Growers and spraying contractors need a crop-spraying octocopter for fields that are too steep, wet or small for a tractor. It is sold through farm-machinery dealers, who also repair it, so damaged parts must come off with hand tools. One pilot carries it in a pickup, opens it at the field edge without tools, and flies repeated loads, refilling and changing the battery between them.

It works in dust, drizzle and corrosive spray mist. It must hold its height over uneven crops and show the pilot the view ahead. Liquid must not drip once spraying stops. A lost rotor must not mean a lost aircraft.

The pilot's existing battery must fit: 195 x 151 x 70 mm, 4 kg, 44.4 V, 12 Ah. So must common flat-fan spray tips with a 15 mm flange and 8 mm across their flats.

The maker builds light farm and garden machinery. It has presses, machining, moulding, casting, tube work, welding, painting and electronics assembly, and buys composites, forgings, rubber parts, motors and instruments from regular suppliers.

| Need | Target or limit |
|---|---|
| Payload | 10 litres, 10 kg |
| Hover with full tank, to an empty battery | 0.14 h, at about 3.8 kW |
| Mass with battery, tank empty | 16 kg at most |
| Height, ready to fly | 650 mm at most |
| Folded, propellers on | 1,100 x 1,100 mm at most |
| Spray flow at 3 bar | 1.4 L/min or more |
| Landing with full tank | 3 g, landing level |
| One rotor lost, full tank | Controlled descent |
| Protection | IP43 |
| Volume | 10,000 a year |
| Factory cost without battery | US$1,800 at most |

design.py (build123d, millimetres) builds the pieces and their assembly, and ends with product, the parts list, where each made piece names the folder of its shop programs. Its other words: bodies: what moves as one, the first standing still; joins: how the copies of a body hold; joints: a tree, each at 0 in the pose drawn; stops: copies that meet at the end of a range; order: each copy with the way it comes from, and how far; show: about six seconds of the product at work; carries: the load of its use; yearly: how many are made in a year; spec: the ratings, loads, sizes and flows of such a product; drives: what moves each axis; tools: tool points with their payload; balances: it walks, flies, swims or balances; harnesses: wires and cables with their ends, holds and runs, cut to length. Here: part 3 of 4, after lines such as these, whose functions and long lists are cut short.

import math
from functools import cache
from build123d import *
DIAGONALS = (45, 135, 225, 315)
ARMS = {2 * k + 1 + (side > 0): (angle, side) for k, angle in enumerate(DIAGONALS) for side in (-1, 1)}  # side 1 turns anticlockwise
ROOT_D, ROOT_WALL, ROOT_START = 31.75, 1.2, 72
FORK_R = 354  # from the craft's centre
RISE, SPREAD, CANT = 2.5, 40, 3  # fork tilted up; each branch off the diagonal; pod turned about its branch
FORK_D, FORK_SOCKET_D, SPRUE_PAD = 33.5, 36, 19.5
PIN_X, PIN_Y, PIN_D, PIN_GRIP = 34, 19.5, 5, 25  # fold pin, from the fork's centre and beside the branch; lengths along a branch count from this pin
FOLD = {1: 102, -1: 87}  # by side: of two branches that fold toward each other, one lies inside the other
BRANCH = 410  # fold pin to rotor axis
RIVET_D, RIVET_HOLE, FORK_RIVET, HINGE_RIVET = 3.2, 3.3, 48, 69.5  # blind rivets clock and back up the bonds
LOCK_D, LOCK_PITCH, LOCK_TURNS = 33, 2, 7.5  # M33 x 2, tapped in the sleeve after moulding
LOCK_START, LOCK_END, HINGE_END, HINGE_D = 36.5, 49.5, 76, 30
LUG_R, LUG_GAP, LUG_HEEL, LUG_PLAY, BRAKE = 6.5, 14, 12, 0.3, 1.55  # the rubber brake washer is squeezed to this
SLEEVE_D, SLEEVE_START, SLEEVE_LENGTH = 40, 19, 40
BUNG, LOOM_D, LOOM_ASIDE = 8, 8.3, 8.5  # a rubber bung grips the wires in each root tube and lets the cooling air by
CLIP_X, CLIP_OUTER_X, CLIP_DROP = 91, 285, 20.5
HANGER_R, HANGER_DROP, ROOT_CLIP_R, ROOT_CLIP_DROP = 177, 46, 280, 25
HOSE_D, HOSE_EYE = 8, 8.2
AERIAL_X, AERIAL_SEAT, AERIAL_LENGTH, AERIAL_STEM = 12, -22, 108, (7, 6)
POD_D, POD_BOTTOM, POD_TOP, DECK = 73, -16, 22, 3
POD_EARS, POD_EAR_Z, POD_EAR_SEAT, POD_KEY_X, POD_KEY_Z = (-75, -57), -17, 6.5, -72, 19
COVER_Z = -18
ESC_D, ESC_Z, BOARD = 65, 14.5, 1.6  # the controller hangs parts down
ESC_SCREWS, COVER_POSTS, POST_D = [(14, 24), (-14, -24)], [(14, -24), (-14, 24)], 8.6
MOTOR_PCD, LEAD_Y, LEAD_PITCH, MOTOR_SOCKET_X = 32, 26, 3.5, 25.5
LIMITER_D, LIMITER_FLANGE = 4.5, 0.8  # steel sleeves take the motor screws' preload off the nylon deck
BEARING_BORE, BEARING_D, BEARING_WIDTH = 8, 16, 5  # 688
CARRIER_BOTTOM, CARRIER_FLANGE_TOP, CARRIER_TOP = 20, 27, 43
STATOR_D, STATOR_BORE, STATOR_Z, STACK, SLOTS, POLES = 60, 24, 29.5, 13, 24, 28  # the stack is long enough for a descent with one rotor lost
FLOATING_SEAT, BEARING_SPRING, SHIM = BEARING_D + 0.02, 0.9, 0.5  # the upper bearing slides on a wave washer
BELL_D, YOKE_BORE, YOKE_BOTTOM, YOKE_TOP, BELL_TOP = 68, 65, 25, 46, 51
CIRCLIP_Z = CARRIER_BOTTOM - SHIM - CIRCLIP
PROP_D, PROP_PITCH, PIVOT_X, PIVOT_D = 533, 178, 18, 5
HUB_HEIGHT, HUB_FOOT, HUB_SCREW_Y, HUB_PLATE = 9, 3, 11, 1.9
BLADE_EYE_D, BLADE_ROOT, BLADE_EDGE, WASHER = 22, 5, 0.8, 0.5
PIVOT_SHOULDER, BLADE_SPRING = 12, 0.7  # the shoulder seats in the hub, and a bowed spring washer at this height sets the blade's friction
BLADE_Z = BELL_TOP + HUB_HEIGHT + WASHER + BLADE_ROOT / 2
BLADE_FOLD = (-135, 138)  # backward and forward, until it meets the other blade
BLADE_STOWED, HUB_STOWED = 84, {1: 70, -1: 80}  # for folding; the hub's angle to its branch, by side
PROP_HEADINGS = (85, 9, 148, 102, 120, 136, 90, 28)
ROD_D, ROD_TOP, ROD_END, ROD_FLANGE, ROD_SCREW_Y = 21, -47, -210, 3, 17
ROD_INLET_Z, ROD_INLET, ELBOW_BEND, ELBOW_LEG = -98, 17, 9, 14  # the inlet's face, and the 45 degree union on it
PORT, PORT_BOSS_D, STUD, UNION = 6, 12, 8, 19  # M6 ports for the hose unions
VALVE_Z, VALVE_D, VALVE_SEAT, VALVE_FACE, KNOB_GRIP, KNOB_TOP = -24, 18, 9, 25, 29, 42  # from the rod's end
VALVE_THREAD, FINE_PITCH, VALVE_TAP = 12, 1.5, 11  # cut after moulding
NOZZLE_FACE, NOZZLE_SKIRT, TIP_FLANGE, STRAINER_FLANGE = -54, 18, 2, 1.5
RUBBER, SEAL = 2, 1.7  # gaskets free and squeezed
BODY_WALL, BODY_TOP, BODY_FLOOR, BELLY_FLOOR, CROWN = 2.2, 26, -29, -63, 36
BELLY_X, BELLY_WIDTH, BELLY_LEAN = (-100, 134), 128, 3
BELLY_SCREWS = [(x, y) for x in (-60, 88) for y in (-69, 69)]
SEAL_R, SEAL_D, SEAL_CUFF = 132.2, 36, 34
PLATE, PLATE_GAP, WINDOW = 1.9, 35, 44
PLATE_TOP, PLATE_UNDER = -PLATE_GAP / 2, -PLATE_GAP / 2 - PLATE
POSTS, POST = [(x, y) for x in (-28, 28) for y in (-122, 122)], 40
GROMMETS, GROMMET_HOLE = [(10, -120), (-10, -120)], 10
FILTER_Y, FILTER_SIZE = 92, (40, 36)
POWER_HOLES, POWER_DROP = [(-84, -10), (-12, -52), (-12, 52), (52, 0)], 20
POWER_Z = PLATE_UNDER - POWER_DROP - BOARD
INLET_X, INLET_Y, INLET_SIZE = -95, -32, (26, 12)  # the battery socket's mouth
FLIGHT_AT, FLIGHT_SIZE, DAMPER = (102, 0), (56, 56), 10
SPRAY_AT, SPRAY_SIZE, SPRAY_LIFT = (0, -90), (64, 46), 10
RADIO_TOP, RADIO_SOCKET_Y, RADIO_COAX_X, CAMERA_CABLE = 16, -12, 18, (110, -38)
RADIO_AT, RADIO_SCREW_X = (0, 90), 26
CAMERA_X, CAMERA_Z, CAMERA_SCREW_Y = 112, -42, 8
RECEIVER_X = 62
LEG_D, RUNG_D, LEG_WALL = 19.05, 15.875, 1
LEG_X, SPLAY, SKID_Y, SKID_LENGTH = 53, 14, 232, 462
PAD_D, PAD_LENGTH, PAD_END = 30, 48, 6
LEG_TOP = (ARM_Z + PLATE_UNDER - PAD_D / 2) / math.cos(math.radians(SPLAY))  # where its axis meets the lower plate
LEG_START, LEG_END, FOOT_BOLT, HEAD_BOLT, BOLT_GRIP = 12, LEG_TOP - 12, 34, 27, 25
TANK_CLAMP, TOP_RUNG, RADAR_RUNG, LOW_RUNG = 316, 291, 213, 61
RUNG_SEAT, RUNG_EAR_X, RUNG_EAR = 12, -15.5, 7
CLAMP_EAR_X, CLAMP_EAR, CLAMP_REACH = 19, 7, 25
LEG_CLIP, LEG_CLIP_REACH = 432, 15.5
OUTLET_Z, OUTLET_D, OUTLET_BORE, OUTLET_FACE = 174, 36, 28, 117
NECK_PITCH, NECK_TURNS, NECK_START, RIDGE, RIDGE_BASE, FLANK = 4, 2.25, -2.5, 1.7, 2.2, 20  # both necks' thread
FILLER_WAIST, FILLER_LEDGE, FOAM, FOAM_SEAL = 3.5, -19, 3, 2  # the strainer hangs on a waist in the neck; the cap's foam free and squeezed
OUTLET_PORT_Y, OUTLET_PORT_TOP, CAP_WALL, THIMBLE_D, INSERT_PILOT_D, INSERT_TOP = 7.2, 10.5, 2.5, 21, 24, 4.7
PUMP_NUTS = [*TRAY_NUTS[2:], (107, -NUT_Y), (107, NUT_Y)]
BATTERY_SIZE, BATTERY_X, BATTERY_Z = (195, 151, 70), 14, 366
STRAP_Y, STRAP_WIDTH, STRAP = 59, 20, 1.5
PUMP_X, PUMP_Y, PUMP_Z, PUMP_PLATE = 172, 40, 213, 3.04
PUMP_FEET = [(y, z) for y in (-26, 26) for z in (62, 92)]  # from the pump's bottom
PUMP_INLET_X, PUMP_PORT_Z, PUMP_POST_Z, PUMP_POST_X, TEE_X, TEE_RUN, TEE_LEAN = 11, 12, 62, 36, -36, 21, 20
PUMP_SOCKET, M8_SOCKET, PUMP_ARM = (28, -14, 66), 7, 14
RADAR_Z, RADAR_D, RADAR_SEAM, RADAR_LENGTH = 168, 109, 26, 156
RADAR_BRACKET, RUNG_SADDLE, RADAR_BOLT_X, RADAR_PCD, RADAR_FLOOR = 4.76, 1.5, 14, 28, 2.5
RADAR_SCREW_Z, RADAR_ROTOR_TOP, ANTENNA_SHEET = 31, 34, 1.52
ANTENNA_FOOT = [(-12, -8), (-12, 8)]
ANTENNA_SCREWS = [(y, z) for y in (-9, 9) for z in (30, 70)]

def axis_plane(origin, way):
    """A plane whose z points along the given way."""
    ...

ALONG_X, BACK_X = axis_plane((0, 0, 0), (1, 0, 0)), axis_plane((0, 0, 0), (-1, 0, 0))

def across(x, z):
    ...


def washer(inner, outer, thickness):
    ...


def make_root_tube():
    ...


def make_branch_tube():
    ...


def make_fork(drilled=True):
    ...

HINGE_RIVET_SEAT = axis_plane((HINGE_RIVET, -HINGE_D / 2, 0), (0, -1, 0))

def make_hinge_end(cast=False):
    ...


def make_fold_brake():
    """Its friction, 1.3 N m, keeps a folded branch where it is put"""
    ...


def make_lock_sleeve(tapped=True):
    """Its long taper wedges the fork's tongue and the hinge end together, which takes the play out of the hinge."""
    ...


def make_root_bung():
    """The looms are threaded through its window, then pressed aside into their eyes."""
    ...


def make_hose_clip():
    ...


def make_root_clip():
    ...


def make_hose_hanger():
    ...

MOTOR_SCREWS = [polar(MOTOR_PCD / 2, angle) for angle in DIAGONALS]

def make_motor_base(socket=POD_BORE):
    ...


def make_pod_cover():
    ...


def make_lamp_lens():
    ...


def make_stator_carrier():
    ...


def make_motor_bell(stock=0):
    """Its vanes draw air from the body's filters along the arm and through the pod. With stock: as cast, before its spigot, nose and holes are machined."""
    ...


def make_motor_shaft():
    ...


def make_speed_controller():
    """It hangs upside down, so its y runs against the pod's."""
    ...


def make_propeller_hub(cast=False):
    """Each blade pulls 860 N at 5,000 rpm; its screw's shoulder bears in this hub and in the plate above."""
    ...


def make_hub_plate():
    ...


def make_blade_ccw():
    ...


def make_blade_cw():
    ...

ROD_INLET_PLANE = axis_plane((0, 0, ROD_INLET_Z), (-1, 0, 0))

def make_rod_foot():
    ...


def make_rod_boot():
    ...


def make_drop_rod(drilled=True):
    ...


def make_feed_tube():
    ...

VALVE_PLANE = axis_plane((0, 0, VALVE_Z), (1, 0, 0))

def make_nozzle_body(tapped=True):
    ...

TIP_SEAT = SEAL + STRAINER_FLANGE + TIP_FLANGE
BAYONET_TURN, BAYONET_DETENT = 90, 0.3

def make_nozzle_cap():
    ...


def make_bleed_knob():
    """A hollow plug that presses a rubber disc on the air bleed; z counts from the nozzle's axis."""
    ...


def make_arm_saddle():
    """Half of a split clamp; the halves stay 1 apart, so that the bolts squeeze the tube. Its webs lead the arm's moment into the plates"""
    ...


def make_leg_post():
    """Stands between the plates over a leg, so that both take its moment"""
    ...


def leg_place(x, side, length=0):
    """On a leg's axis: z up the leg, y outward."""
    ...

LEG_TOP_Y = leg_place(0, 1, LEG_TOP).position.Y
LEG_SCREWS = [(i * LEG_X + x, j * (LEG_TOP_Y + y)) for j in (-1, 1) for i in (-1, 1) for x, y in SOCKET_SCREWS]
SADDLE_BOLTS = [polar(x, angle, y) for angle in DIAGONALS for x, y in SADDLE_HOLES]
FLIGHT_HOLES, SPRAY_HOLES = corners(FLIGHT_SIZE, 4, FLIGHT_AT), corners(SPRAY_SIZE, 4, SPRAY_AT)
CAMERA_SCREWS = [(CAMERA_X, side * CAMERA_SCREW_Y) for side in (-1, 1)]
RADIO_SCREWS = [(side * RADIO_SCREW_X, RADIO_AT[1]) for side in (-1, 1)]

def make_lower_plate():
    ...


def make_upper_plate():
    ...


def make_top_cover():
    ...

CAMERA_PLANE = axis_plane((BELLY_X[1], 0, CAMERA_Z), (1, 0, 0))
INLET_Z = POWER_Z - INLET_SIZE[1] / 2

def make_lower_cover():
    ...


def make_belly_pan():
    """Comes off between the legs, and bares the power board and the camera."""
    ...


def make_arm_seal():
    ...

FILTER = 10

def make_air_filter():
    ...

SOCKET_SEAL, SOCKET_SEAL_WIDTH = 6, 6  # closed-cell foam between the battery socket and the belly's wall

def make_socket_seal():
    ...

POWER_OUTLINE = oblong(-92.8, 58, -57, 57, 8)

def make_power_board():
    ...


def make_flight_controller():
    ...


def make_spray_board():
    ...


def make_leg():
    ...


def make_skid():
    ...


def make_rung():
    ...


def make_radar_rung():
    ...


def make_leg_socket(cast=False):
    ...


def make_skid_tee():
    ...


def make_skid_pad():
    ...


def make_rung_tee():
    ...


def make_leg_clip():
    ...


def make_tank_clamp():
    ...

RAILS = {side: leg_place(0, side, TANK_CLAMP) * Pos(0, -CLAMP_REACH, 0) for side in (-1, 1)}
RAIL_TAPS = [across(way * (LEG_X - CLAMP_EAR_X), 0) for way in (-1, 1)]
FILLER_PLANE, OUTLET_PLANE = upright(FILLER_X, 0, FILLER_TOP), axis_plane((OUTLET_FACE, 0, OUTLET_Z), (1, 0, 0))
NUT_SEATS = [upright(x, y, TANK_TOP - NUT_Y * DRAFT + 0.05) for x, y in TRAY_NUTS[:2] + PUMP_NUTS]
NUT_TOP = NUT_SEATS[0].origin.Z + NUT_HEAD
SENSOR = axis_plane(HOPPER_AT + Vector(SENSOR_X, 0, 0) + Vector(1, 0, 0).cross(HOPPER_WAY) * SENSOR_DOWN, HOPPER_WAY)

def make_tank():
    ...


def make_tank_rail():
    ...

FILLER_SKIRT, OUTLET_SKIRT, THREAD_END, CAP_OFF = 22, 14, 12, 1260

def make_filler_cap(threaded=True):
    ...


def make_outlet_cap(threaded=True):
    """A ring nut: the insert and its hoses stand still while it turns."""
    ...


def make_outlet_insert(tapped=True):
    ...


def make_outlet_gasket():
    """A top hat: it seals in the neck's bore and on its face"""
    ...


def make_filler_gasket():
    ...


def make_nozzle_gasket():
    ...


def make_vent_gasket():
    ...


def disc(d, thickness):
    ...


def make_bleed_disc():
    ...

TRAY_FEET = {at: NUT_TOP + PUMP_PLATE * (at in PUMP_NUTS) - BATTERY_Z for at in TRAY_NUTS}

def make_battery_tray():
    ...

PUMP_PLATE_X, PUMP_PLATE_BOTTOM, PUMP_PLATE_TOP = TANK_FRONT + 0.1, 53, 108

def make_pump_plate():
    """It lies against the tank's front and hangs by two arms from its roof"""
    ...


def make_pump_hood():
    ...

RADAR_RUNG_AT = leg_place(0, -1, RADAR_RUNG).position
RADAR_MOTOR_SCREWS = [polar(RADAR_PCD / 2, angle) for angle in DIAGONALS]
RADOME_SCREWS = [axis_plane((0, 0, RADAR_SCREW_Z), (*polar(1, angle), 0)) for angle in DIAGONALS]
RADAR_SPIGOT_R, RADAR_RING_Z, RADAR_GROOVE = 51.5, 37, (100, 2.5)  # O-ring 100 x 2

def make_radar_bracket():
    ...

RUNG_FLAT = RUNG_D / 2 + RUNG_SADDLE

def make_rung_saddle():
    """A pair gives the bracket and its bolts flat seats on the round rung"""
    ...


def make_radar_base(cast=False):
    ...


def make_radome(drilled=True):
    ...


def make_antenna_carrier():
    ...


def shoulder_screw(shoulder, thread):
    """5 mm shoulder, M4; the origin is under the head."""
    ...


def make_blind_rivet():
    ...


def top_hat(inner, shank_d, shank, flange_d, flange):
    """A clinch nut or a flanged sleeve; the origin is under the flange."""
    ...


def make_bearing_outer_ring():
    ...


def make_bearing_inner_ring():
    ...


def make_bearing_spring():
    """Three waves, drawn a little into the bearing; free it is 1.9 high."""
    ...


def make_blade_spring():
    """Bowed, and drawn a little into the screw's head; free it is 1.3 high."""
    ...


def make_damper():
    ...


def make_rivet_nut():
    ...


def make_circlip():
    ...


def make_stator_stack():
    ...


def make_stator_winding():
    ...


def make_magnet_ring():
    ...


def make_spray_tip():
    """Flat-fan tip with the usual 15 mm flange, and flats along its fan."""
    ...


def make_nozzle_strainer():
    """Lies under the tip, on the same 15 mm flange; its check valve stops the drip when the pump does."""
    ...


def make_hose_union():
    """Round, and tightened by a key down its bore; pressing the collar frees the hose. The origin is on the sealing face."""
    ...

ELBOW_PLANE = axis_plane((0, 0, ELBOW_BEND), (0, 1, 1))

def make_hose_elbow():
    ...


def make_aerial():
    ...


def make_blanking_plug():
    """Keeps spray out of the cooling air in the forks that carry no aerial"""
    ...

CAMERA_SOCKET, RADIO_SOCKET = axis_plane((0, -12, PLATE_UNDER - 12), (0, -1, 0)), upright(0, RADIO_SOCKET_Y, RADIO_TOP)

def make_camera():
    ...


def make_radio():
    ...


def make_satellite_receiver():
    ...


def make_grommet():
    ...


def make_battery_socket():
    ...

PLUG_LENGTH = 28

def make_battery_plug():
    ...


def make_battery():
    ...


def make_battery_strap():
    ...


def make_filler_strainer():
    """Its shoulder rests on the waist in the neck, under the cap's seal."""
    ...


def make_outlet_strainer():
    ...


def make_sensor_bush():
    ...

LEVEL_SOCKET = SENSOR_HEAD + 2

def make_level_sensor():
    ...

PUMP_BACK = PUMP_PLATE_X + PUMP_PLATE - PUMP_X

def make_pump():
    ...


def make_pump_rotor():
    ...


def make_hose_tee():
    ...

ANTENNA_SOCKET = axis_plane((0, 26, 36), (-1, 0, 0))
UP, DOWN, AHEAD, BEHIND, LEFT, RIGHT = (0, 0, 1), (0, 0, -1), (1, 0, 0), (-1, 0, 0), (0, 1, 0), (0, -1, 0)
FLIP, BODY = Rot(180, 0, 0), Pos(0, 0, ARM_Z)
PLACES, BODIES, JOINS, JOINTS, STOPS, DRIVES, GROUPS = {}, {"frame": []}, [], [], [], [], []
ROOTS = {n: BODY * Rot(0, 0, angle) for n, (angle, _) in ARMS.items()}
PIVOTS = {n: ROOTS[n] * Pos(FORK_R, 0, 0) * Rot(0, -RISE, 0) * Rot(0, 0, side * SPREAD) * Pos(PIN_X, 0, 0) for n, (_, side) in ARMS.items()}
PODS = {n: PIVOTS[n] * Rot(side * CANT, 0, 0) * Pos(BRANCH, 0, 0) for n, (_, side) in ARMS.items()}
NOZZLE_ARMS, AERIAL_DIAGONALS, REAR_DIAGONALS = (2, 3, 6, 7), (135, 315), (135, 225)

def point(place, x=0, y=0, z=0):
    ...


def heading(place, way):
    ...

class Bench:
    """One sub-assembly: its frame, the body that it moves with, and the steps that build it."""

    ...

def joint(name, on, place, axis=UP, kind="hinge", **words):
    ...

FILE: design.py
def build_motor(n, pod, spin):
    arm, rotor = f"fold {n}", f"rotor {n}"
    bell = Bench(f"bell {n}", spin, rotor)
    cap = bell.put("Motor bell")
    shaft = bell.put("Motor shaft", join=(cap, "press"))
    magnets = bell.put("Magnet ring", way=DOWN, join=(cap, "glue"))
    motor = Bench(f"motor {n}", pod, arm)
    carrier = motor.put("Stator carrier")
    motor.put("Bearing spring", Pos(0, 0, CARRIER_TOP - BEARING_WIDTH - BEARING_SPRING))
    for z, way in ((CARRIER_BOTTOM, DOWN), (CARRIER_TOP - BEARING_WIDTH, UP)):
        outer, inner = motor.copy("Bearing outer ring", Pos(0, 0, z)), motor.copy("Bearing inner ring", Pos(0, 0, z), rotor)
        motor.step([outer, inner], way)
        JOINS.append([inner, shaft, "glue"])  # the shaft slips in, and retaining compound cures under the spring's 20 N
        if way == DOWN:
            JOINS.append([outer, carrier, "press"])
    stack = motor.copy("Stator stack", Location())
    motor.step([stack, motor.copy("Stator winding", Location())], UP)
    JOINS.append([stack, carrier, "glue"])
    motor.take(bell, UP)
    motor.put("Shim ring", Pos(0, 0, CARRIER_BOTTOM - SHIM), DOWN, body=rotor)
    motor.put("Circlip", Pos(0, 0, CIRCLIP_Z), DOWN, body=rotor)
    joint(rotor, arm, pod * Pos(0, 0, STATOR_Z))
    DRIVES.append({"joint": rotor, "by": [stack, magnets], "rated": 1.17, "peak": 1.69, "speed": 30000})
    return motor


def build_propeller(n, spin, hand):
    prop = Bench(f"propeller {n}", spin, f"rotor {n}")
    prop.put("Propeller hub", Pos(0, 0, BELL_TOP))
    roots = [Rot(0, 0, angle) * Pos(PIVOT_X, 0, BLADE_Z) for angle in (0, 180)]
    prop.fasten("Blade washer", [root * Pos(0, 0, -BLADE_ROOT / 2 - WASHER) for root in roots])
    blades = [prop.put("Blade CCW" if hand > 0 else "Blade CW", root, body=f"blade {n}{letter}") for root, letter in zip(roots, "ab")]
    washers = prop.fasten("Blade washer", [root * Pos(0, 0, BLADE_ROOT / 2) for root in roots])
    prop.put("Hub plate", Pos(0, 0, BLADE_Z + BLADE_ROOT / 2 + WASHER))
    seats = [root * Pos(0, 0, BLADE_ROOT / 2 + WASHER + HUB_PLATE) for root in roots]
    prop.fasten("Blade spring", seats)
    prop.fasten("Blade screw", [seat * Pos(0, 0, BLADE_SPRING) for seat in seats])
    for k, letter in enumerate("ab"):
        joint(f"blade {n}{letter}", prop.body, spin * roots[k], (0, 0, hand), range=BLADE_FOLD, holds_by=[washers[k], blades[k]])
        STOPS.extend({"joint": f"blade {n}{letter}", "at": end, "between": [blades[k], blades[1 - k]]} for end in BLADE_FOLD)
    return prop


def hub_angle(n):
    x, y, _ = heading(PODS[n], AHEAD)
    return PROP_HEADINGS[n - 1] - math.degrees(math.atan2(y, x))


def rotor_place(n):
    return PODS[n] * Rot(0, 0, hub_angle(n))


def stowed(n):
    """The hub nearly across the branch, and both blades swung in beside it, away from the branch that it folds against."""
    side, way = ARMS[n][1], 1 if hub_angle(n) % 360 < 180 else -1
    return {f"rotor {n}": round(HUB_STOWED[side] - hub_angle(n) % 180), f"blade {n}a": way * side * BLADE_STOWED, f"blade {n}b": -way * side * BLADE_STOWED}


def build_branch(n, pivot, side, spin):
    arm, other = f"fold {n}", (n - 1 + side) % 8 + 1
    canted = pivot * Rot(side * CANT, 0, 0)
    first = {f"lock {n}": 360 * LOCK_TURNS, **stowed(n), **stowed(other)}
    if side < 0:  # the inner branch folds first
        first |= {f"lock {other}": 360 * LOCK_TURNS, f"fold {other}": FOLD[1]}
    joint(arm, "frame", pivot * Pos(0, side * PIN_Y, 0), (0, 0, side), range=[0, FOLD[side]], after=first, holds_by=[f"Fold brake-{n}", f"Hinge end-{n}"])
    joint(f"lock {n}", arm, pivot * Pos(LOCK_START, 0, 0), AHEAD, "screw", pitch=LOCK_PITCH, range=[0, 360 * LOCK_TURNS], comes_out=True,
          holds_by=[f"Lock sleeve-{n}", f"Fork-{(n + 1) // 2}"])
    STOPS.extend({"joint": arm, "at": end, "between": [f"Hinge end-{n}", f"Fork-{(n + 1) // 2}"]} for end in (0, FOLD[side]))
    pod = Bench(f"pod {n}", PODS[n], arm)
    base = pod.put("Motor base")
    pod.put("Lamp lens", way=AHEAD, join=(base, "glue"))
    seats = [Pos(x, y, POD_TOP - DECK) * FLIP for x, y in MOTOR_SCREWS]
    pod.fasten("Limiter", seats, 50, join=(base, "press"))
    pod.take(build_motor(n, PODS[n], spin), UP)
    pod.fasten("Screw M3x8", [seat * Pos(0, 0, LIMITER_FLANGE) for seat in seats], 50)
    branch = Bench(f"branch {n}", canted, arm)
    level = Rot(-side * CANT, 0, 0)
    handed = level * Rot(90 - 90 * side, 0, 0)
    hinge = branch.put("Hinge end", handed)
    tube = branch.put("Branch tube", way=AHEAD, join=(hinge, "glue"))
    branch.put("Lock sleeve", ALONG_X.offset(SLEEVE_START), AHEAD, BRANCH, body=f"lock {n}")
    branch.fasten("Blind rivet", [handed * Location(HINGE_RIVET_SEAT)], join=(tube, "stake"))
    for x in (CLIP_X, CLIP_OUTER_X) if n in NOZZLE_ARMS else (CLIP_X,):
        branch.put("Hose clip", level * Location(Plane.YZ.offset(x)), AHEAD, BRANCH - x, (tube, "glue"))
    branch.take(pod, AHEAD)
    branch.fasten("Tapping screw 2.9x9.5", [Pos(BRANCH + POD_KEY_X, 0, POD_KEY_Z)])
    branch.fasten("Tapping screw 2.9x13", [across(BRANCH + x, POD_EAR_Z).offset(POD_EAR_SEAT) for x in POD_EARS])
    JOINS.append([base, tube, "clamp"])
    return branch


def build_arm_pair(k, angle):
    pair = Bench(f"arm pair {k + 1}", BODY * Rot(0, 0, angle))
    tube = pair.put("Root tube")
    fork = pair.put("Fork", Pos(FORK_R, 0, 0), AHEAD, join=(tube, "glue"))
    for side in (-1, 1):
        pair.fasten("Blind rivet", [axis_plane((FORK_R - FORK_RIVET, side * FORK_SOCKET_D / 2, 0), (0, side, 0))], join=(tube, "stake"))
    pair.put("Root clip", Plane.YZ.offset(ROOT_CLIP_R), BEHIND, ROOT_CLIP_R, (tube, "glue"))
    if angle in REAR_DIAGONALS:
        pair.put("Hose hanger", Plane.YZ.offset(HANGER_R), BEHIND, HANGER_R, (tube, "glue"))
    pair.put("Arm seal", ALONG_X.offset(SEAL_R), BEHIND, SEAL_R)
    pair.put("Root bung", ALONG_X.offset(ROOT_START - 3), BEHIND, join=(tube, "press"))
    if angle in AERIAL_DIAGONALS:
        pair.put("Aerial", Pos(FORK_R + AERIAL_X, 0, AERIAL_SEAT), DOWN, join=(fork, "glue"))
    else:
        pair.put("Blanking plug", Pos(FORK_R + AERIAL_X, 0, AERIAL_SEAT), DOWN, join=(fork, "press"))
    for n, side in ((2 * k + 1, -1), (2 * k + 2, 1)):
        pivot = pair.frame.inverse() * PIVOTS[n]
        pin, pod = pivot * Pos(0, side * PIN_Y, 0), pair.frame.inverse() * PODS[n]
        pair.fasten("Fold brake", [pin * Pos(0, 0, BRAKE - LUG_GAP / 2) * FLIP], join=(fork, "glue"))
        pair.take(build_branch(n, PIVOTS[n], side, rotor_place(n)), heading(pivot, AHEAD))
        pair.fasten("Fold pin", [pin * Pos(0, 0, PIN_GRIP / 2)], 45, f"fold {n}")
        pair.fasten("Lock nut M4", [pin * Pos(0, 0, -PIN_GRIP / 2) * FLIP], body=f"fold {n}")
        pair.put("Speed controller", pod * Pos(0, 0, ESC_Z) * FLIP, heading(pod, DOWN), body=f"fold {n}")
        pair.fasten("Tapping screw 2.9x9.5", [pod * Pos(x, y, ESC_Z - BOARD) * FLIP for x, y in ESC_SCREWS], 45, f"fold {n}")
    return pair


def build_sprayer(n):
    rod = Bench(f"sprayer {n}", PODS[n], f"fold {n}")
    stem = rod.put("Drop rod")
    rod.fasten("Hose elbow", [ROD_INLET_PLANE.offset(ROD_INLET)])
    end = Pos(0, 0, ROD_END)
    valve, mouth = end * Location(VALVE_PLANE), end * Pos(0, 0, NOZZLE_FACE) * FLIP
    feed = rod.put("Feed tube", way=DOWN, travel=120, join=(stem, "glue"))
    body = rod.put("Nozzle body", end, DOWN, join=(stem, "glue"))
    JOINS.append([feed, body, "glue"])
    seat = rod.put("Bleed disc", valve * Pos(0, 0, VALVE_SEAT), AHEAD)
    knob = rod.put("Bleed knob", valve, AHEAD, body=f"bleed {n}")
    joint(f"bleed {n}", rod.body, rod.frame * valve * Pos(0, 0, VALVE_FACE), kind="screw", pitch=FINE_PITCH, range=[0, 2340], comes_out=True, holds_by=[seat, knob])
    rod.put("Nozzle gasket", mouth, DOWN)
    rod.put("Nozzle strainer", mouth * Pos(0, 0, SEAL), DOWN)
    nozzle = Bench(f"nozzle {n}", rod.frame * mouth * Pos(0, 0, TIP_SEAT), rod.body)
    nozzle.put("Nozzle cap", Rot(0, 0, -BAYONET_TURN / 2), join=(body, "snap"))
    nozzle.put("Spray tip", way=DOWN)
    rod.take(nozzle, DOWN, 30, turn={"at": point(nozzle.frame), "axis": heading(nozzle.frame, UP), "angle": BAYONET_TURN})
    boot = rod.put("Rod boot", join=(stem, "glue"))
    rod.put("Rod foot", join=(boot, "glue"))
    return rod


def through_bolt(bench, place):
    bench.fasten("Screw M4x35", [place * Pos(0, 0, BOLT_GRIP / 2)], 40)
    bench.fasten("Lock nut M4", [place * Pos(0, 0, -BOLT_GRIP / 2) * FLIP])


def build_leg_frame(side):
    frame = Bench("right legs" if side < 0 else "left legs", leg_place(0, side))
    skid = frame.put("Skid")
    legs = {}
    for way in (-1, 1):
        foot = Pos(way * LEG_X, 0, 0)
        frame.put("Skid tee", foot, (way, 0, 0), SKID_LENGTH / 2)
        legs[way] = frame.put("Leg", foot)
        for z in (0, FOOT_BOLT):
            through_bolt(frame, foot * Location(across(0, z)))
        frame.put("Skid pad", axis_plane((0, 0, 0), (way, 0, 0)).offset(SKID_LENGTH / 2 + PAD_END - PAD_LENGTH), (way, 0, 0), join=(skid, "press"))
    for z in (LOW_RUNG, RADAR_RUNG, TOP_RUNG) if side < 0 else (TOP_RUNG,):
        rung = Bench(f"rung {z} of {frame.name}", frame.frame * Pos(0, 0, z))
        tube = rung.put("Radar rung", Rot(-SPLAY, 0, 0)) if z == RADAR_RUNG else rung.put("Rung")
        for way in (-1, 1):
            tee = rung.put("Rung tee", Pos(way * LEG_X, 0, 0) * Rot(0, 90 + 90 * way, 0), (way, 0, 0), join=(tube, "glue"))
            JOINS.append([tee, legs[way], "clamp"])
        frame.take(rung, UP, LEG_TOP - z + 20)
        frame.fasten("Tapping screw 2.9x13", [across(way * (LEG_X - RUNG_EAR_X), z).offset(RUNG_EAR) for way in (-1, 1)])
    for way in (-1, 1):
        frame.put("Tank clamp", Pos(way * LEG_X, 0, TANK_CLAMP) * Rot(0, 90 + 90 * way, 0), UP, 200, (legs[way], "clamp"))
    frame.put("Leg clip", Pos(side * LEG_X, 0, LEG_CLIP), UP, 80, (legs[side], "glue"))
    for way in (-1, 1):
        frame.put("Leg socket", Pos(way * LEG_X, 0, LEG_TOP), join=(legs[way], "glue"))
        through_bolt(frame, Location(axis_plane((way * LEG_X, 0, LEG_TOP - HEAD_BOLT), (way, 0, 0))))
    return frame


RADAR = Pos(0, RADAR_RUNG_AT.Y - RUNG_FLAT - RADAR_BRACKET, RADAR_Z) * Rot(90, 0, 0)


def build_radar():
    radar = Bench("radar unit", RADAR)
    base = radar.put("Radar base")
    motor = [radar.copy("Radar motor", Location()), radar.copy("Radar rotor", Location(), "radar")]
    radar.step(motor, UP, 70)
    JOINS.append([motor[0], base, "glue"])  # a bed of sealant shuts the holes for its screws and socket
    radar.put("Radar bracket", Pos(0, 0, -RADAR_BRACKET), DOWN)
    radar.fasten("Screw M3x12", [Pos(x, y, -RADAR_BRACKET) * FLIP for x, y in RADAR_MOTOR_SCREWS])
    table = Pos(0, 0, RADAR_ROTOR_TOP)
    radar.put("Antenna carrier", table, body="radar")
    radar.fasten("Screw M3x6", [table * Pos(x, y, ANTENNA_SHEET) for x, y in ANTENNA_FOOT], 90, "radar")
    radar.put("Radar antenna", table, AHEAD, body="radar")
    radar.fasten("Screw M3x6", [table * Location(axis_plane((-ANTENNA_SHEET, y, z), BEHIND)) for y, z in ANTENNA_SCREWS], 60, "radar")
    radar.put("Radar O-ring", Pos(0, 0, RADAR_RING_Z), UP, 120)
    radar.put("Radome", travel=130)
    for screw in RADOME_SCREWS:
        radar.fasten("Screw M3x6", [screw.offset(RADAR_D / 2 - 0.08)])
    radar.put("Vent gasket", Pos(0, 0, RADAR_LENGTH))
    radar.put("Radar vent", Pos(0, 0, RADAR_LENGTH + SEAL))
    joint("radar", "frame", RADAR * Pos(0, 0, 16))
    DRIVES.append({"joint": "radar", "by": motor, "rated": 0.03, "peak": 0.08, "speed": 5400})
    return radar


TEES = {side: Pos(PUMP_X + TEE_X, side * PUMP_Y, PUMP_Z + PUMP_PORT_Z) * Rot(TEE_LEAN, 0, 0) for side in (-1, 1)}
PUMP_INLETS = {side: Pos(PUMP_X + PUMP_INLET_X, side * PUMP_Y, PUMP_Z) * Rot(0, 0, 90 - 105 * side) * FLIP for side in (-1, 1)}

OUTLET_UNIONS = {side: axis_plane((OUTLET_FACE + OUTLET_PORT_TOP, side * OUTLET_PORT_Y, OUTLET_Z), AHEAD) for side in (-1, 1)}


def build_tank():
    tank = Bench("tank unit")
    shell = tank.put("Tank")
    tank.fasten("Rivet nut", NUT_SEATS, join=(shell, "stake"))
    for rail in RAILS.values():
        tank.put("Tank rail", rail, heading(rail, LEFT), 20)
    gasket, = tank.fasten("Outlet gasket", [OUTLET_PLANE], join=(shell, "press"))
    outlet = Bench("outlet")
    insert = outlet.put("Outlet insert", OUTLET_PLANE, join=(gasket, "press"))
    outlet.put("Outlet strainer", OUTLET_PLANE.offset(SEAL), BEHIND, join=(insert, "press"))
    outlet.fasten("Hose union", OUTLET_UNIONS.values())
    tank.take(outlet, AHEAD, 40)
    nut = tank.put("Outlet cap", OUTLET_PLANE, AHEAD, 50, body="outlet cap", lead=NECK_PITCH, at=point(Location(OUTLET_PLANE)))
    joint("outlet cap", "frame", Location(OUTLET_PLANE), kind="screw", pitch=NECK_PITCH, range=[0, CAP_OFF], comes_out=True, holds_by=[nut, insert])
    bush, = tank.fasten("Sensor bush", [SENSOR], 30, join=(shell, "press"))
    tank.fasten("Level sensor", [SENSOR], 30, join=(bush, "press"))
    tank.put("Filler strainer", FILLER_PLANE, join=(shell, "rests"))
    lid = Bench("filler lid", Location(FILLER_PLANE), "filler cap")
    lid.put("Filler cap")
    foam = lid.put("Filler gasket", Pos(0, 0, FOAM_SEAL - FOAM), DOWN)
    tank.take(lid, UP, 30, lead=NECK_PITCH, at=point(lid.frame))
    joint("filler cap", "frame", lid.frame, kind="screw", pitch=NECK_PITCH, range=[0, CAP_OFF], comes_out=True, holds_by=[foam, shell])
    tank.put("Pump plate", Pos(PUMP_PLATE_X, 0, PUMP_Z) * Location(Plane.YZ))
    tank.fasten("Screw M4x12", [Pos(x, y, NUT_TOP + PUMP_PLATE) for x, y in PUMP_NUTS[2:]])
    tank.put("Battery tray", Pos(BATTERY_X, 0, BATTERY_Z))
    tank.fasten("Screw M4x12", [Pos(x, y, BATTERY_Z + foot + 2) for (x, y), foot in TRAY_FEET.items()])
    for side, name in ((-1, "front pump"), (1, "rear pump")):
        place = Pos(PUMP_X, side * PUMP_Y, PUMP_Z)
        pump = Bench(f"{name} unit")
        unit = [pump.copy("Pump", place), pump.copy("Pump rotor", place, name)]
        pump.step(unit, UP)
        pump.put("Hose tee", TEES[side], BEHIND)
        pump.fasten("Hose elbow", [PUMP_INLETS[side]])
        tank.take(pump, AHEAD)
        tank.fasten("Screw M3x6", [place * Location(axis_plane((PUMP_BACK + 3, y, z), AHEAD)) for y, z in PUMP_FEET], 80)
        joint(name, "frame", place * Pos(0, 0, 50))
        DRIVES.append({"joint": name, "by": unit, "rated": 0.045, "peak": 0.12, "speed": 18000})
    return tank


def mount_board(bench, piece, at, holes, spacer, lift):
    bench.fasten(spacer, [Pos(x, y, PLATE_TOP) for x, y in holes])
    bench.fasten("Screw M3x6", [Pos(x, y, PLATE_UNDER) * FLIP for x, y in holes])
    bench.put(piece, Pos(*at, PLATE_TOP + lift))
    bench.fasten("Screw M3x6", [Pos(x, y, PLATE_TOP + lift + BOARD) for x, y in holes])


INLET = Pos(INLET_X, INLET_Y, INLET_Z)


def build_airframe():
    craft = Bench("airframe", BODY)
    floor = craft.put("Lower plate", Pos(0, 0, PLATE_UNDER))
    craft.fasten("Clinch nut M3", [Pos(x, y, PLATE_UNDER) * FLIP for x, y in SADDLE_BOLTS], join=(floor, "press"))
    craft.fasten("Grommet", [Pos(x, y, PLATE_TOP - BODY_WALL / 2) for x, y in (CAMERA_CABLE, *GROMMETS)])
    craft.put("Camera", Pos(CAMERA_X, 0, 0), DOWN)
    craft.fasten("Screw M3x6", [Pos(x, y, PLATE_TOP) for x, y in CAMERA_SCREWS])
    craft.put("Radio", Pos(*RADIO_AT, PLATE_TOP))
    craft.fasten("Screw M3x6", [Pos(x, y, PLATE_UNDER) * FLIP for x, y in RADIO_SCREWS])
    mount_board(craft, "Flight controller", FLIGHT_AT, FLIGHT_HOLES, "Damper", DAMPER)
    mount_board(craft, "Spray board", SPRAY_AT, SPRAY_HOLES, "Standoff M3x10", SPRAY_LIFT)
    craft.fasten("Standoff M3x20", [Pos(x, y, PLATE_UNDER) * FLIP for x, y in POWER_HOLES])
    craft.fasten("Screw M3x8", [Pos(x, y, PLATE_TOP) for x, y in POWER_HOLES])
    power = Bench("power unit", BODY)
    board = power.put("Power board", Pos(0, 0, POWER_Z))
    inlet = power.put("Battery socket", INLET, DOWN, join=(board, "solder"))
    edge = Pos(POWER_OUTLINE[0][0], INLET_Y, POWER_Z) * Rot(0, -BELLY_LEAN, 0)  # the foam lies flat on the belly's wall
    power.put("Socket seal", edge * Pos(-SOCKET_SEAL, 0, INLET_Z - POWER_Z) * Location(Plane.YZ), BEHIND, join=(inlet, "press"))
    craft.take(power, DOWN)
    craft.fasten("Screw M3x6", [Pos(x, y, POWER_Z) * FLIP for x, y in POWER_HOLES])
    saddles = [Rot(0, 0, angle) for angle in DIAGONALS]
    craft.fasten("Arm saddle", saddles, 40)
    for k, angle in enumerate(DIAGONALS):
        craft.take(build_arm_pair(k, angle), UP)
    craft.step([craft.copy("Arm saddle", place * FLIP) for place in saddles], UP)
    craft.fasten("Leg post", [Pos(x, side * LEG_TOP_Y, 0) * Rot(0, 0, 90 - 90 * side) for side in (-1, 1) for x in (-LEG_X, LEG_X)], 40)
    plate = craft.put("Upper plate", Pos(0, 0, PLATE_GAP / 2))
    craft.fasten("Screw M3x45", [Pos(x, y, PLATE_GAP / 2 + PLATE) for x, y in SADDLE_BOLTS], 50)
    craft.put("Satellite receiver", Pos(RECEIVER_X, 0, PLATE_GAP / 2 + PLATE), join=(plate, "glue"))
    cover = Bench("lower shell", BODY)
    shell = cover.put("Lower cover")
    cover.fasten("Grommet", [Pos(x, y, BODY_FLOOR + BODY_WALL / 2) for x, y in GROMMETS], 40)
    cover.fasten("Air filter", [Pos(0, side * FILTER_Y, (BODY_FLOOR + BODY_WALL + PLATE_UNDER - FILTER) / 2) for side in (-1, 1)], 40, join=(shell, "glue"))
    craft.take(cover, DOWN)
    craft.fasten("Standoff M3x40", [Pos(x, y, PLATE_TOP) for x, y in POSTS], 50)
    craft.fasten("Screw M3x10", [Pos(x, y, PLATE_UNDER - 2) * FLIP for x, y in POSTS])
    belly = Bench("belly", BODY)
    shell = belly.put("Belly pan")
    belly.put("Camera window", CAMERA_PLANE.offset(-2), AHEAD, join=(shell, "glue"))
    craft.take(belly, DOWN)
    craft.fasten("Tapping screw 2.9x9.5", [Pos(x, y, BODY_FLOOR - BODY_WALL) * FLIP for x, y in BELLY_SCREWS])
    return craft


def build_craft():
    craft = Bench("craft")
    craft.steps = build_airframe().steps
    for side in (-1, 1):
        craft.take(build_leg_frame(side), DOWN)
        craft.fasten("Screw M4x45", [BODY * Pos(x, y, PLATE_GAP / 2 + PLATE) for x, y in LEG_SCREWS if y * side > 0], 50)
    for side in (-1, 1):
        craft.put("Rung saddle", axis_plane(RADAR_RUNG_AT, (0, -side, 0)).offset(-RUNG_FLAT), (0, side, 0), 20)
    craft.take(build_radar(), RIGHT)
    bolts = [axis_plane(RADAR_RUNG_AT + Vector(x, 0, 0), LEFT) for x in (-RADAR_BOLT_X, RADAR_BOLT_X)]
    craft.fasten("Screw M4x35", [bolt.offset(RUNG_FLAT) for bolt in bolts], 40)
    craft.fasten("Lock nut M4", [Location(bolt.offset(-RUNG_FLAT - RADAR_BRACKET)) * FLIP for bolt in bolts], 12)
    craft.take(build_tank(), AHEAD, 400)
    for rail in RAILS.values():
        craft.fasten("Screw M4x40", [rail * Location(tap.offset(CLAMP_REACH + CLAMP_EAR)) for tap in RAIL_TAPS], 45)
    craft.put("Pump hood", way=AHEAD, travel=90)
    craft.fasten("Screw M3x8", [axis_plane((PUMP_X + PUMP_POST_X + 2, y, PUMP_Z + PUMP_POST_Z), AHEAD) for y in (-PUMP_Y, PUMP_Y)], 30)
    for n, pod in PODS.items():
        arm, spin = f"fold {n}", rotor_place(n)
        craft.put("Pod cover", pod, heading(pod, DOWN), body=arm)
        craft.fasten("Tapping screw 2.9x9.5", [pod * Pos(x, y, ESC_Z - 2) * FLIP for x, y in COVER_POSTS], 45, arm)
        if n in NOZZLE_ARMS:
            craft.take(build_sprayer(n), heading(pod, DOWN))
            craft.fasten("Tapping screw 2.9x9.5", [pod * Pos(0, y, COVER_Z - ROD_FLANGE) * FLIP for y in (-ROD_SCREW_Y, ROD_SCREW_Y)], body=arm)
        craft.take(build_propeller(n, spin, 1 if n % 2 == 0 else -1), heading(pod, UP))
        craft.fasten("Screw M3x8", [spin * Pos(0, y, BELL_TOP + HUB_FOOT) for y in (-HUB_SCREW_Y, HUB_SCREW_Y)], body=f"rotor {n}")
    battery = craft.put("Battery", Pos(BATTERY_X, 0, BATTERY_Z), AHEAD, 330)
    strap = craft.put("Battery strap", Pos(BATTERY_X, STRAP_Y, BATTERY_Z), join=(battery, "tie"), in_place="tied")
    JOINS.append([strap, "Battery tray-1", "tie"])  # buckled round battery and tray
    craft.put("Top cover", BODY)
    craft.fasten("Screw M3x8", [BODY * Pos(x, y, PLATE_TOP + POST + 2) for x, y in POSTS])
    craft.put("Battery plug", BODY * INLET, BEHIND, join=("Battery socket-1", "press"))  # its sprung contacts hold it, and a hand pulls it
    return craft


CRAFT = build_craft()


# ---------------------------------------------------------------- wiring and hoses
# 44.4 V, 86 A in hover at 13.8 kg empty, 96 A at 15.6 kg: battery, plug, power board, then a 30 A fuse and one arm harness (11 to 12 A, 23 A with a rotor lost and the battery nearly empty) to each speed controller, which its motor plugs into.
# Each controller is specified for 30 A, limits its current, and reports speed, current, voltage and temperature back along its signal wire.
# 5 V, 1.2 A: made on the power board and fused at 2 A, for the flight controller; radio, satellite receiver and camera each hang on a current-limiting switch there.
# 44.4 V, 1.3 A behind a 3 A fuse: the spray board. It drives both pumps (0.45 A, a 1 A fuse each) and reads their pressure and the level sensor (pump harness).
# 12 V, 1.1 A: made on the spray board, for the sensors and, behind a 1.5 A fuse, the radar and its motor (radar cable).
# The craft has no stop button; the pilot's remote has a guarded one for all rotors. The speed controllers stop without their signal, and the battery's plug isolates the craft.

def socket(board, number, **words):
    return {"board": board, "ref": f"J{number}", **words}


def end(copy, by, place, out=UP, row=None, **words):
    place = Location(place) if isinstance(place, Plane) else place
    return {"on": copy, "by": by, "at": point(place), "out": heading(place, out), **({"row": heading(place, row)} if row else {}), **words}


def hold(place, along=AHEAD, **words):
    return {"at": point(place), "along": heading(place, along), **words}


def way(place, *points):
    return [point(place, *at) for at in points]


def pin_to_pin(nets, size="AWG26", amps=()):
    colours = {"GND": "black", **{net: "red" for net in nets if net.startswith(("+", "VSPRAY"))}}
    return [[net, f"a.{pin}", f"b.{pin}", f"{size} {colours.get(net, 'white')}", *(amps if net in colours else ())] for pin, net in enumerate(nets, 1)]


POWER, FLIGHT, SPRAY = "Power board-1", "Flight controller-1", "Spray board-1"
LOOMS_IN = f"Arm saddle-{len(PLACES['Arm saddle'])}"  # the looms are plugged in before the upper plate goes on
TANK_IN = f"Screw M4x40-{len(PLACES['Screw M4x40'])}"


def arm_harness(n):
    """Threaded on the bench, bare ends first: through the bung's window to the opened fold, and from there into the open pod."""
    side, root, pivot, pod = ARMS[n][1], ROOTS[n], PIVOTS[n], PODS[n]
    return {"name": f"Arm {n}", "after": f"Fold pin-{n}",
            "ends": {"feed": socket(POWER, 1 + n, after=LOOMS_IN, keyed="all eight outlets give the same supply, so any that it reaches will do"),
                     "signal": socket(POWER, 9 + n, after=LOOMS_IN, keyed="2 ways on a fork's right branch, 3 on its left; too short to reach the next fork's"),
                     "esc": socket(f"Speed controller-{n}", 1, out=heading(pod, DOWN))},
            "holds": {"root": hold(root * Pos(ROOT_START + 1, side * LOOM_ASIDE, 0), by=f"Root bung-{(n + 1) // 2}"),
                      "pod": hold(pod * Pos(-36, 0, -6.5), by="glue", on=f"Motor base-{n}")},  # bedded in silicone, far from the fold
            "runs": [["feed", 50, "root"], ["signal", 50, "root"],
                     {"via": ["root", 709, *way(root, (200, side * 6, 0), (FORK_R - 20, side * 6, 0)), *way(pivot, (0, 0, 0), (50, 0, 0), (300, 0, -3)), "pod"], "cover": "braid"},
                     ["pod", 32, "esc"]],
            "wires": [[f"ARM{n}>VBAT", "feed.2", "esc.1", "AWG14 silicone red", 11], ["GND", "feed.1", "esc.2", "AWG14 silicone black", 11]],
            "cables": [{"kind": "1x0.14 screened silicone cable", "d": 2.8, "from": "signal", "to": "esc",  # screened from the supply beside it; the screen is its return
                        "cores": [[f"DSHOT{n}>DSHOT", "1", "3", "white", 0.01], ["GND", "2", "4", "black", 0.01]]}]}


def motor_leads(n):
    return {"name": f"Motor {n}", "after": f"Speed controller-{n}",
            "ends": {"a": end(f"Stator winding-{n}", "lead", PODS[n] * Pos(0, LEAD_Y, STATOR_Z - 2), DOWN, AHEAD, pitch=LEAD_PITCH),
                     "b": socket(f"Speed controller-{n}", 2)},
            "runs": [["a", 75, *way(PODS[n], (0, 27, 8), (7, 19, -8), (18, 8, -12)), "b"]],
            "wires": [[phase, f"a.{k}", f"b.{k}", "AWG16 silicone black", 12] for k, phase in enumerate("ABC", 1)]}


def link(name, a, b, length, points, wires, after=LOOMS_IN):
    return {"name": name, "after": after, "ends": {"a": a, "b": b}, "runs": [{"via": ["a", length, *way(BODY, *points), "b"], "cover": "twisted"}], "wires": wires}


RADIO = BODY * Pos(*RADIO_AT, PLATE_TOP)
LINKS = [
    link("Rotor signals", socket(POWER, 18), socket(FLIGHT, 1), 125, [(0, 0, -10), (30, 0, 8), (68, 0, 12)],
         pin_to_pin(["+5V", "+5V", *[f"DSHOT{n}" for n in ARMS], "VSENSE", "GND", "GND"], amps=[0.6])),
    link("Spray feed", socket(POWER, 19), socket(SPRAY, 1), 80, [(0, -40, -8), (-5, -55, 13), (-9, -66, 15)], pin_to_pin(["VSPRAY", "GND"], "AWG22", [1.3])),
    link("Spray control", socket(FLIGHT, 2), socket(SPRAY, 2), 125, [(80, -22, 10), (45, -25, 12), (22, -42, 12), (12, -62, 10)],
         pin_to_pin(["SPRAY_TX", "SPRAY_RX", "GND", "RADAR_TX", "RADAR_RX", "GND"])),
    link("Radio link", socket(FLIGHT, 3), end("Radio-1", "JST GH 8", RADIO * Location(RADIO_SOCKET.offset(4)), row=AHEAD), 135, [(80, 22, 10), (45, 25, 12), (18, 42, 12), (2, 68, 14)],
         pin_to_pin(["+5V_RADIO", "+5V_RADIO", "RADIO_TX", "RADIO_RX", "USB_DM", "USB_DP", "GND", "GND"], amps=[0.4])),
    link("Receiver lead", socket(FLIGHT, 4), end("Satellite receiver-1", "lead", BODY * Pos(RECEIVER_X + 16, 0, PLATE_GAP / 2 + PLATE + 4), AHEAD, LEFT), 55, [(106, 18, 14), (92, 4, 23)],
         pin_to_pin(["+5V_GNSS", "GNSS_TX", "GNSS_RX", "GND"], amps=[0.06]), "Satellite receiver-1"),
    link("Camera link", socket(FLIGHT, 5), end("Camera-1", "JST GH 5", BODY * Pos(CAMERA_X, 0, 0) * Location(CAMERA_SOCKET.offset(4)), row=AHEAD), 75,
         [(110, -30, 9), (*CAMERA_CABLE, PLATE_TOP), (111, -30, -32)], pin_to_pin(["+5V_CAMERA", "USB_DM", "USB_DP", "GND", "GND"], amps=[0.2]), FLIGHT),
]


def aerial_lead(k, length, points):
    root, side = BODY * Rot(0, 0, AERIAL_DIAGONALS[k]), 2 * k - 1
    return {"name": f"Aerial {k + 1}", "after": f"Aerial-{k + 1}",
            "ends": {"a": end(f"Aerial-{k + 1}", "lead", root * Pos(FORK_R + AERIAL_X, 0, AERIAL_SEAT + AERIAL_STEM[1])),
                     "b": end("Radio-1", "U.FL", RADIO * Pos(side * RADIO_COAX_X, RADIO_SOCKET_Y, RADIO_TOP + 1.2), exit=RIGHT, after=LOOMS_IN, keyed="either aerial fits either socket")},
            "runs": [{"dressed": True,  # along the tube's floor, under the looms
                      "via": ["a", length, *way(root, (FORK_R + 4, 0, -8), (FORK_R - 20, 0, -12), (200, 0, -12), (ROOT_START + 14, 0, -9), (ROOT_START - 8, 0, -9)), *way(BODY, *points), "b"]}],
            "cables": [{"kind": "coax", "d": 1.13, "from": "a", "to": "b"}]}


def pump_harness():
    """It stays on the airframe: both pumps and the level sensor unplug from it."""
    x, y = GROMMETS[0]
    ends = {"board": socket(SPRAY, 3, fitted_in_place=True), "level": end("Level sensor-1", "M8 3", SENSOR.offset(LEVEL_SOCKET), row=LEFT, exit=AHEAD)}
    wires = [["+5V", "board.9", "level.1", "AWG26 red", 0.02], ["LEVEL", "board.10", "level.4", "AWG26 white"], ["GND", "board.11", "level.3", "AWG26 black", 0.02]]  # pins after IEC 61076-2-104
    for k, (name, side) in enumerate((("front", -1), ("rear", 1)), 1):
        ends[name] = end(f"Pump-{k}", "M8 4", Pos(PUMP_X, side * PUMP_Y, PUMP_Z) * Pos(*PUMP_SOCKET), DOWN, AHEAD, keyed="the near pump's lead is too short for the far one")
        cores = [(f"FEED{k}", "AWG24 red", 0.45), (f"RETURN{k}", "AWG24 black", 0.45), ("+12V_SENSORS", "AWG26 brown", 0.02), (f"LOOP{k}", "AWG26 white", 0.02)]
        wires += [[net, f"board.{4 * (k - 1) + pin}", f"{name}.{pin}", *wire] for pin, (net, *wire) in enumerate(cores, 1)]
    runs = [["out", 215, [-8, -135, 410], [-28, -165, 335], "rung"], ["rung", 135, [LEG_X, -178, 296], [95, -160, 304], "tank"],
            ["tank", 120, [150, -122, 240], "pumps"], ["tank", 195, [128, -125, 222], [115, -98, 178], "level"],
            ["pumps", 60, "front"], ["pumps", 165, [208, -40, 205], [204, 10, 210], "rear"]]
    return {"name": "Pumps", "after": TANK_IN, "ends": ends, "wires": wires,
            "holds": {"out": hold(BODY * Pos(x, y, BODY_FLOOR + BODY_WALL / 2), DOWN, by="Grommet-4"),
                      "rung": hold(leg_place(8, -1, TOP_RUNG) * Pos(0, RUNG_D / 2 + 3, 0), BEHIND, tie="Rung-2"),
                      "tank": hold(Pos(122, -141, 293), (0.7, 0.5, -0.5)), "pumps": hold(Pos(182, -92, 218), (0.5, 1, -0.2))},
            "runs": [["board", 65, *way(BODY, (x, y + 7, 14), (x, y, -10)), "out"], *[{"via": run, "cover": "braid"} for run in runs]]}


def radar_cable():
    x, y = GROMMETS[1]
    leg = leg_place(-LEG_X, -1)
    return {"name": "Radar", "after": "@radar unit",
            "ends": {"a": socket(SPRAY, 4, fitted_in_place=True), "jacket": {"by": "strip", **hold(BODY * Pos(x, y, -8), DOWN)},
                     "b": end("Radar motor-1", "M8 4", RADAR * Pos(0, 0, -10), DOWN, AHEAD)},
            "holds": {"high": hold(leg * Pos(0, 12, 370), DOWN, tie="Leg-2"), "low": hold(leg * Pos(-12, 0, 250), DOWN, tie="Leg-2")},
            "runs": [["a", 40, *way(BODY, (x, y + 7, 14)), "jacket"], ["jacket", 145, *way(BODY, (x, y, -40)), "high"],
                     ["high", 130, *way(leg, (0, 16, 316), (-8, 15, 285)), "low", 145, [-25, -150, 218], [-8, -122, 190], "b"]],
            "wires": [[net, f"a.{pin}", f"jacket.{pin}", f"AWG24 {colour}", amps] for net, pin, colour, amps in RADAR_CORES],
            "cables": [{"kind": "4x0.25 cable", "d": 4.4, "from": "jacket", "to": "b", "cores": [[net, pin, pin, colour, amps] for net, pin, colour, amps in RADAR_CORES]}]}


RADAR_CORES = [("+12V_RADAR", "1", "brown", 1), ("RADAR_TX", "2", "white", 0.01), ("GND", "3", "blue", 1), ("RADAR_RX", "4", "black", 0.01)]
TURNTABLE = RADAR * Pos(0, 0, RADAR_ROTOR_TOP)
ANTENNA_LEAD = {"name": "Radar antenna", "after": "Radar antenna-1",
                "ends": {"a": end("Radar rotor-1", "lead", TURNTABLE * Pos(-7, 17.5, 0), row=AHEAD), "b": end("Radar antenna-1", "JST GH 4", TURNTABLE * Location(ANTENNA_SOCKET.offset(4)), row=AHEAD)},
                "runs": [{"via": ["a", 48, *way(TURNTABLE, (-15, 23, 24)), "b"], "cover": "twisted"}],
                "wires": [[net, f"a.{pin}", f"b.{pin}", f"AWG26 {colour}", min(amps, 0.7)] for net, pin, colour, amps in RADAR_CORES]}
BATTERY_LEAD = {"name": "Battery lead",
                "ends": {"a": end("Battery-1", "lead", Pos(BATTERY_X - BATTERY_SIZE[0] / 2, -60, BATTERY_Z + 48), BEHIND, RIGHT, pitch=9),
                         "b": end("Battery socket-1", "XT90", BODY * INLET * Pos(-PLUG_LENGTH, 0, 0), BEHIND, RIGHT, drawn="Battery plug-1", amps=150, mm2=16)},
                "runs": [["a", 145, [-130, -70, 418], [-158, -58, 436], "b"]],
                "wires": [["VBAT", "a.1", "b.1", "AWG6 silicone red", 86], ["GND", "a.2", "b.2", "AWG6 silicone black", 86]]}


def hose(name, a, b, run, colour, holds=None):
    return {"name": name, "ends": {"a": a, "b": b}, "holds": holds or {}, "runs": [["a", *run, "b"]],
            "cables": [{"kind": f"{colour} PU hose 8x5", "d": HOSE_D, "from": "a", "to": "b"}]}


ELBOW_MOUTH = Location(ELBOW_PLANE.offset(ELBOW_LEG))
ROD_MOUTH = Location(ROD_INLET_PLANE.offset(ROD_INLET)) * ELBOW_MOUTH


def suction_hose(k, side):
    return hose(f"Suction {k}", end(f"Hose union-{k}", "fitting", OUTLET_UNIONS[side].offset(UNION)), end(f"Hose elbow-{k}", "fitting", PUMP_INLETS[side] * ELBOW_MOUTH), [51], "black")


def nozzle_hose(k, n):
    (angle, side), root, pivot = ARMS[n], ROOTS[n], PIVOTS[n]
    rear, y = angle in REAR_DIAGONALS, 1 if angle < 180 else -1
    clips = [f"Hose clip-{n + k + outer}" for outer in (0, 1)]
    holds = {"root": hold(root * Pos(ROOT_CLIP_R, 0, -ROOT_CLIP_DROP), by=f"Root clip-{(n + 1) // 2}"),
             "inner": hold(pivot * Pos(CLIP_X, 0, -CLIP_DROP), by=clips[0]), "outer": hold(pivot * Pos(CLIP_OUTER_X, 0, -CLIP_DROP), by=clips[1])}
    run = list(HOSE_RISERS[n])
    if rear:
        holds["leg"] = hold(leg_place(LEG_X, y, LEG_CLIP) * Pos(0, LEG_CLIP_REACH, 0), (-y, 0, 0), by=f"Leg clip-{1 + (y > 0)}")
        holds["hanger"] = hold(root * Pos(HANGER_R, 0, -HANGER_DROP), by=f"Hose hanger-{REAR_DIAGONALS.index(angle) + 1}")
        run += [[128, y * 125, 350], [104, y * 136, 415], "leg", 198, [-LEG_X, y * 139, 448], "hanger", 107]
    else:
        run += [[137, y * 113, 350], [108, y * 112, 415], [112, y * 125, 458], [160, y * 163, 474]]
    run += ["root", 215, *way(pivot, (0, side * 12, -38)), "inner", 195, "outer", 119]
    return hose(f"Nozzle hose {n}", end(f"Hose tee-{1 + rear}", "fitting", TEES[1 if rear else -1] * Pos(0, y * TEE_RUN, 0), (0, y, 0)),
                end(f"Hose elbow-{3 + k}", "fitting", PODS[n] * ROD_MOUTH), run, "white" if rear else "black", holds)


# From each tee to the first clip: the length, and the way round the tank
HOSE_RISERS = {2: [460, [134, 45, 250], [133, 95, 264], [137, 113, 300]], 3: [295, [133, 108, 250], [130, 125, 295]],
               6: [420, [136, -40, 200], [134, -100, 205], [130, -125, 260]], 7: [420, [136, -95, 220], [137, -113, 260]]}
HARNESSES = [*map(arm_harness, ARMS), *map(motor_leads, ARMS), *LINKS, aerial_lead(0, 363, [(-36, 42, -8), (-20, 56, -2)]), aerial_lead(1, 468, [(38, -38, 4), (12, -10, 14), (10, 35, 8), (18, 62, 1)]),
             pump_harness(), radar_cable(), ANTENNA_LEAD, BATTERY_LEAD, suction_hose(1, -1), suction_hose(2, 1), *[nozzle_hose(k, n) for k, n in enumerate(NOZZLE_ARMS)]]


def copies(name, piece):
    return [place * piece for place in PLACES[name]]


if __name__ == "__main__":
    assembly = Compound(children=[
        *copies("Top cover", make_top_cover()),  # Top cover
        *copies("Lower cover", make_lower_cover()),  # Lower cover
        *copies("Belly pan", make_belly_pan()),  # Belly pan
        *copies("Socket seal", make_socket_seal()),  # Socket seal
        *copies("Lower plate", make_lower_plate()),  # Lower plate
        *copies("Upper plate", make_upper_plate()),  # Upper plate
        *copies("Arm saddle", make_arm_saddle()),  # Arm saddle
        *copies("Leg post", make_leg_post()),  # Leg post
        *copies("Arm seal", make_arm_seal()),  # Arm seal
        *copies("Air filter", make_air_filter()),  # Air filter
        *copies("Power board", make_power_board()),  # Power board
        *copies("Flight controller", make_flight_controller()),  # Flight controller
        *copies("Spray board", make_spray_board()),  # Spray board
        *copies("Speed controller", make_speed_controller()),  # Speed controller
        *copies("Root tube", make_root_tube()),  # Root tube
        *copies("Fork", make_fork()),  # Fork
        *copies("Hinge end", make_hinge_end()),  # Hinge end
        *copies("Fold brake", make_fold_brake()),  # Fold brake
        *copies("Lock sleeve", make_lock_sleeve()),  # Lock sleeve
        *copies("Branch tube", make_branch_tube()),  # Branch tube
        *copies("Hose clip", make_hose_clip()),  # Hose clip
        *copies("Hose hanger", make_hose_hanger()),  # Hose hanger
        *copies("Root clip", make_root_clip()),  # Root clip
        *copies("Root bung", make_root_bung()),  # Root bung
        *copies("Motor base", make_motor_base()),  # Motor base
        *copies("Pod cover", make_pod_cover()),  # Pod cover
        *copies("Lamp lens", make_lamp_lens()),  # Lamp lens
        *copies("Stator carrier", make_stator_carrier()),  # Stator carrier
        *copies("Motor bell", make_motor_bell()),  # Motor bell
        *copies("Motor shaft", make_motor_shaft()),  # Motor shaft
        *copies("Propeller hub", make_propeller_hub()),  # Propeller hub
        *copies("Hub plate", make_hub_plate()),  # Hub plate
        *copies("Blade CCW", make_blade_ccw()),  # Blade CCW
        *copies("Blade CW", make_blade_cw()),  # Blade CW
        *copies("Drop rod", make_drop_rod()),  # Drop rod
        *copies("Rod foot", make_rod_foot()),  # Rod foot
        *copies("Rod boot", make_rod_boot()),  # Rod boot
        *copies("Feed tube", make_feed_tube()),  # Feed tube
        *copies("Nozzle body", make_nozzle_body()),  # Nozzle body
        *copies("Nozzle cap", make_nozzle_cap()),  # Nozzle cap
        *copies("Nozzle gasket", make_nozzle_gasket()),  # Nozzle gasket
        *copies("Bleed knob", make_bleed_knob()),  # Bleed knob
        *copies("Bleed disc", make_bleed_disc()),  # Bleed disc
        *copies("Leg socket", make_leg_socket()),  # Leg socket
        *copies("Leg", make_leg()),  # Leg
        *copies("Skid", make_skid()),  # Skid
        *copies("Skid tee", make_skid_tee()),  # Skid tee
        *copies("Skid pad", make_skid_pad()),  # Skid pad
        *copies("Rung", make_rung()),  # Rung
        *copies("Radar rung", make_radar_rung()),  # Radar rung
        *copies("Rung tee", make_rung_tee()),  # Rung tee
        *copies("Tank clamp", make_tank_clamp()),  # Tank clamp
        *copies("Leg clip", make_leg_clip()),  # Leg clip
        *copies("Tank", make_tank()),  # Tank
        *copies("Tank rail", make_tank_rail()),  # Tank rail
        *copies("Filler cap", make_filler_cap()),  # Filler cap
        *copies("Filler gasket", make_filler_gasket()),  # Filler gasket
        *copies("Outlet cap", make_outlet_cap()),  # Outlet cap
        *copies("Outlet insert", make_outlet_insert()),  # Outlet insert
        *copies("Outlet gasket", make_outlet_gasket()),  # Outlet gasket
        *copies("Battery tray", make_battery_tray()),  # Battery tray
        *copies("Pump plate", make_pump_plate()),  # Pump plate
        *copies("Pump hood", make_pump_hood()),  # Pump hood
        *copies("Radar bracket", make_radar_bracket()),  # Radar bracket
        *copies("Rung saddle", make_rung_saddle()),  # Rung saddle
        *copies("Radar base", make_radar_base()),  # Radar base
        *copies("Radome", make_radome()),  # Radome
        *copies("Vent gasket", make_vent_gasket()),  # Vent gasket
        *copies("Antenna carrier", make_antenna_carrier()),  # Antenna carrier
        *copies("Stator stack", make_stator_stack()),  # Stator stack
        *copies("Stator winding", make_stator_winding()),  # Stator winding
        *copies("Magnet ring", make_magnet_ring()),  # Magnet ring
        *copies("Bearing outer ring", make_bearing_outer_ring()),  # Bearing outer ring
        *copies("Bearing inner ring", make_bearing_inner_ring()),  # Bearing inner ring
        *copies("Circlip", make_circlip()),  # Circlip
        *copies("Bearing spring", make_bearing_spring()),  # Bearing spring
        *copies("Shim ring", washer(BEARING_BORE + 0.05, 10, SHIM)),  # Shim ring
        *copies("Limiter", top_hat(3.2, LIMITER_D + 0.04, DECK, 8, LIMITER_FLANGE)),  # Limiter
        *copies("Blade spring", make_blade_spring()),  # Blade spring
        *copies("Blade washer", washer(PIVOT_D + 0.2, 15, WASHER)),  # Blade washer
        *copies("Blade screw", shoulder_screw(PIVOT_SHOULDER, 5)),  # Blade screw
        *copies("Fold pin", shoulder_screw(PIN_GRIP, 7)),  # Fold pin
        *copies("Blind rivet", make_blind_rivet()),  # Blind rivet
        *copies("Spray tip", make_spray_tip()),  # Spray tip
        *copies("Nozzle strainer", make_nozzle_strainer()),  # Nozzle strainer
        *copies("Hose union", make_hose_union()),  # Hose union
        *copies("Hose elbow", make_hose_elbow()),  # Hose elbow
        *copies("Hose tee", make_hose_tee()),  # Hose tee
        *copies("Pump", make_pump()),  # Pump
        *copies("Pump rotor", make_pump_rotor()),  # Pump rotor
        *copies("Filler strainer", make_filler_strainer()),  # Filler strainer
        *copies("Outlet strainer", make_outlet_strainer()),  # Outlet strainer
        *copies("Sensor bush", make_sensor_bush()),  # Sensor bush
        *copies("Level sensor", make_level_sensor()),  # Level sensor
        *copies("Rivet nut", make_rivet_nut()),  # Rivet nut
        *copies("Battery", make_battery()),  # Battery
        *copies("Battery strap", make_battery_strap()),  # Battery strap
        *copies("Battery socket", make_battery_socket()),  # Battery socket
        *copies("Battery plug", make_battery_plug()),  # Battery plug
        *copies("Camera", make_camera()),  # Camera

        *copies("Camera window", disc(20.8, 1.1)),  # Camera window
        *copies("Radio", make_radio()),  # Radio
        *copies("Aerial", make_aerial()),  # Aerial
        *copies("Blanking plug", make_blanking_plug()),  # Blanking plug
        *copies("Satellite receiver", make_satellite_receiver()),  # Satellite receiver
        *copies("Damper", make_damper()),  # Damper
        *copies("Grommet", make_grommet()),  # Grommet
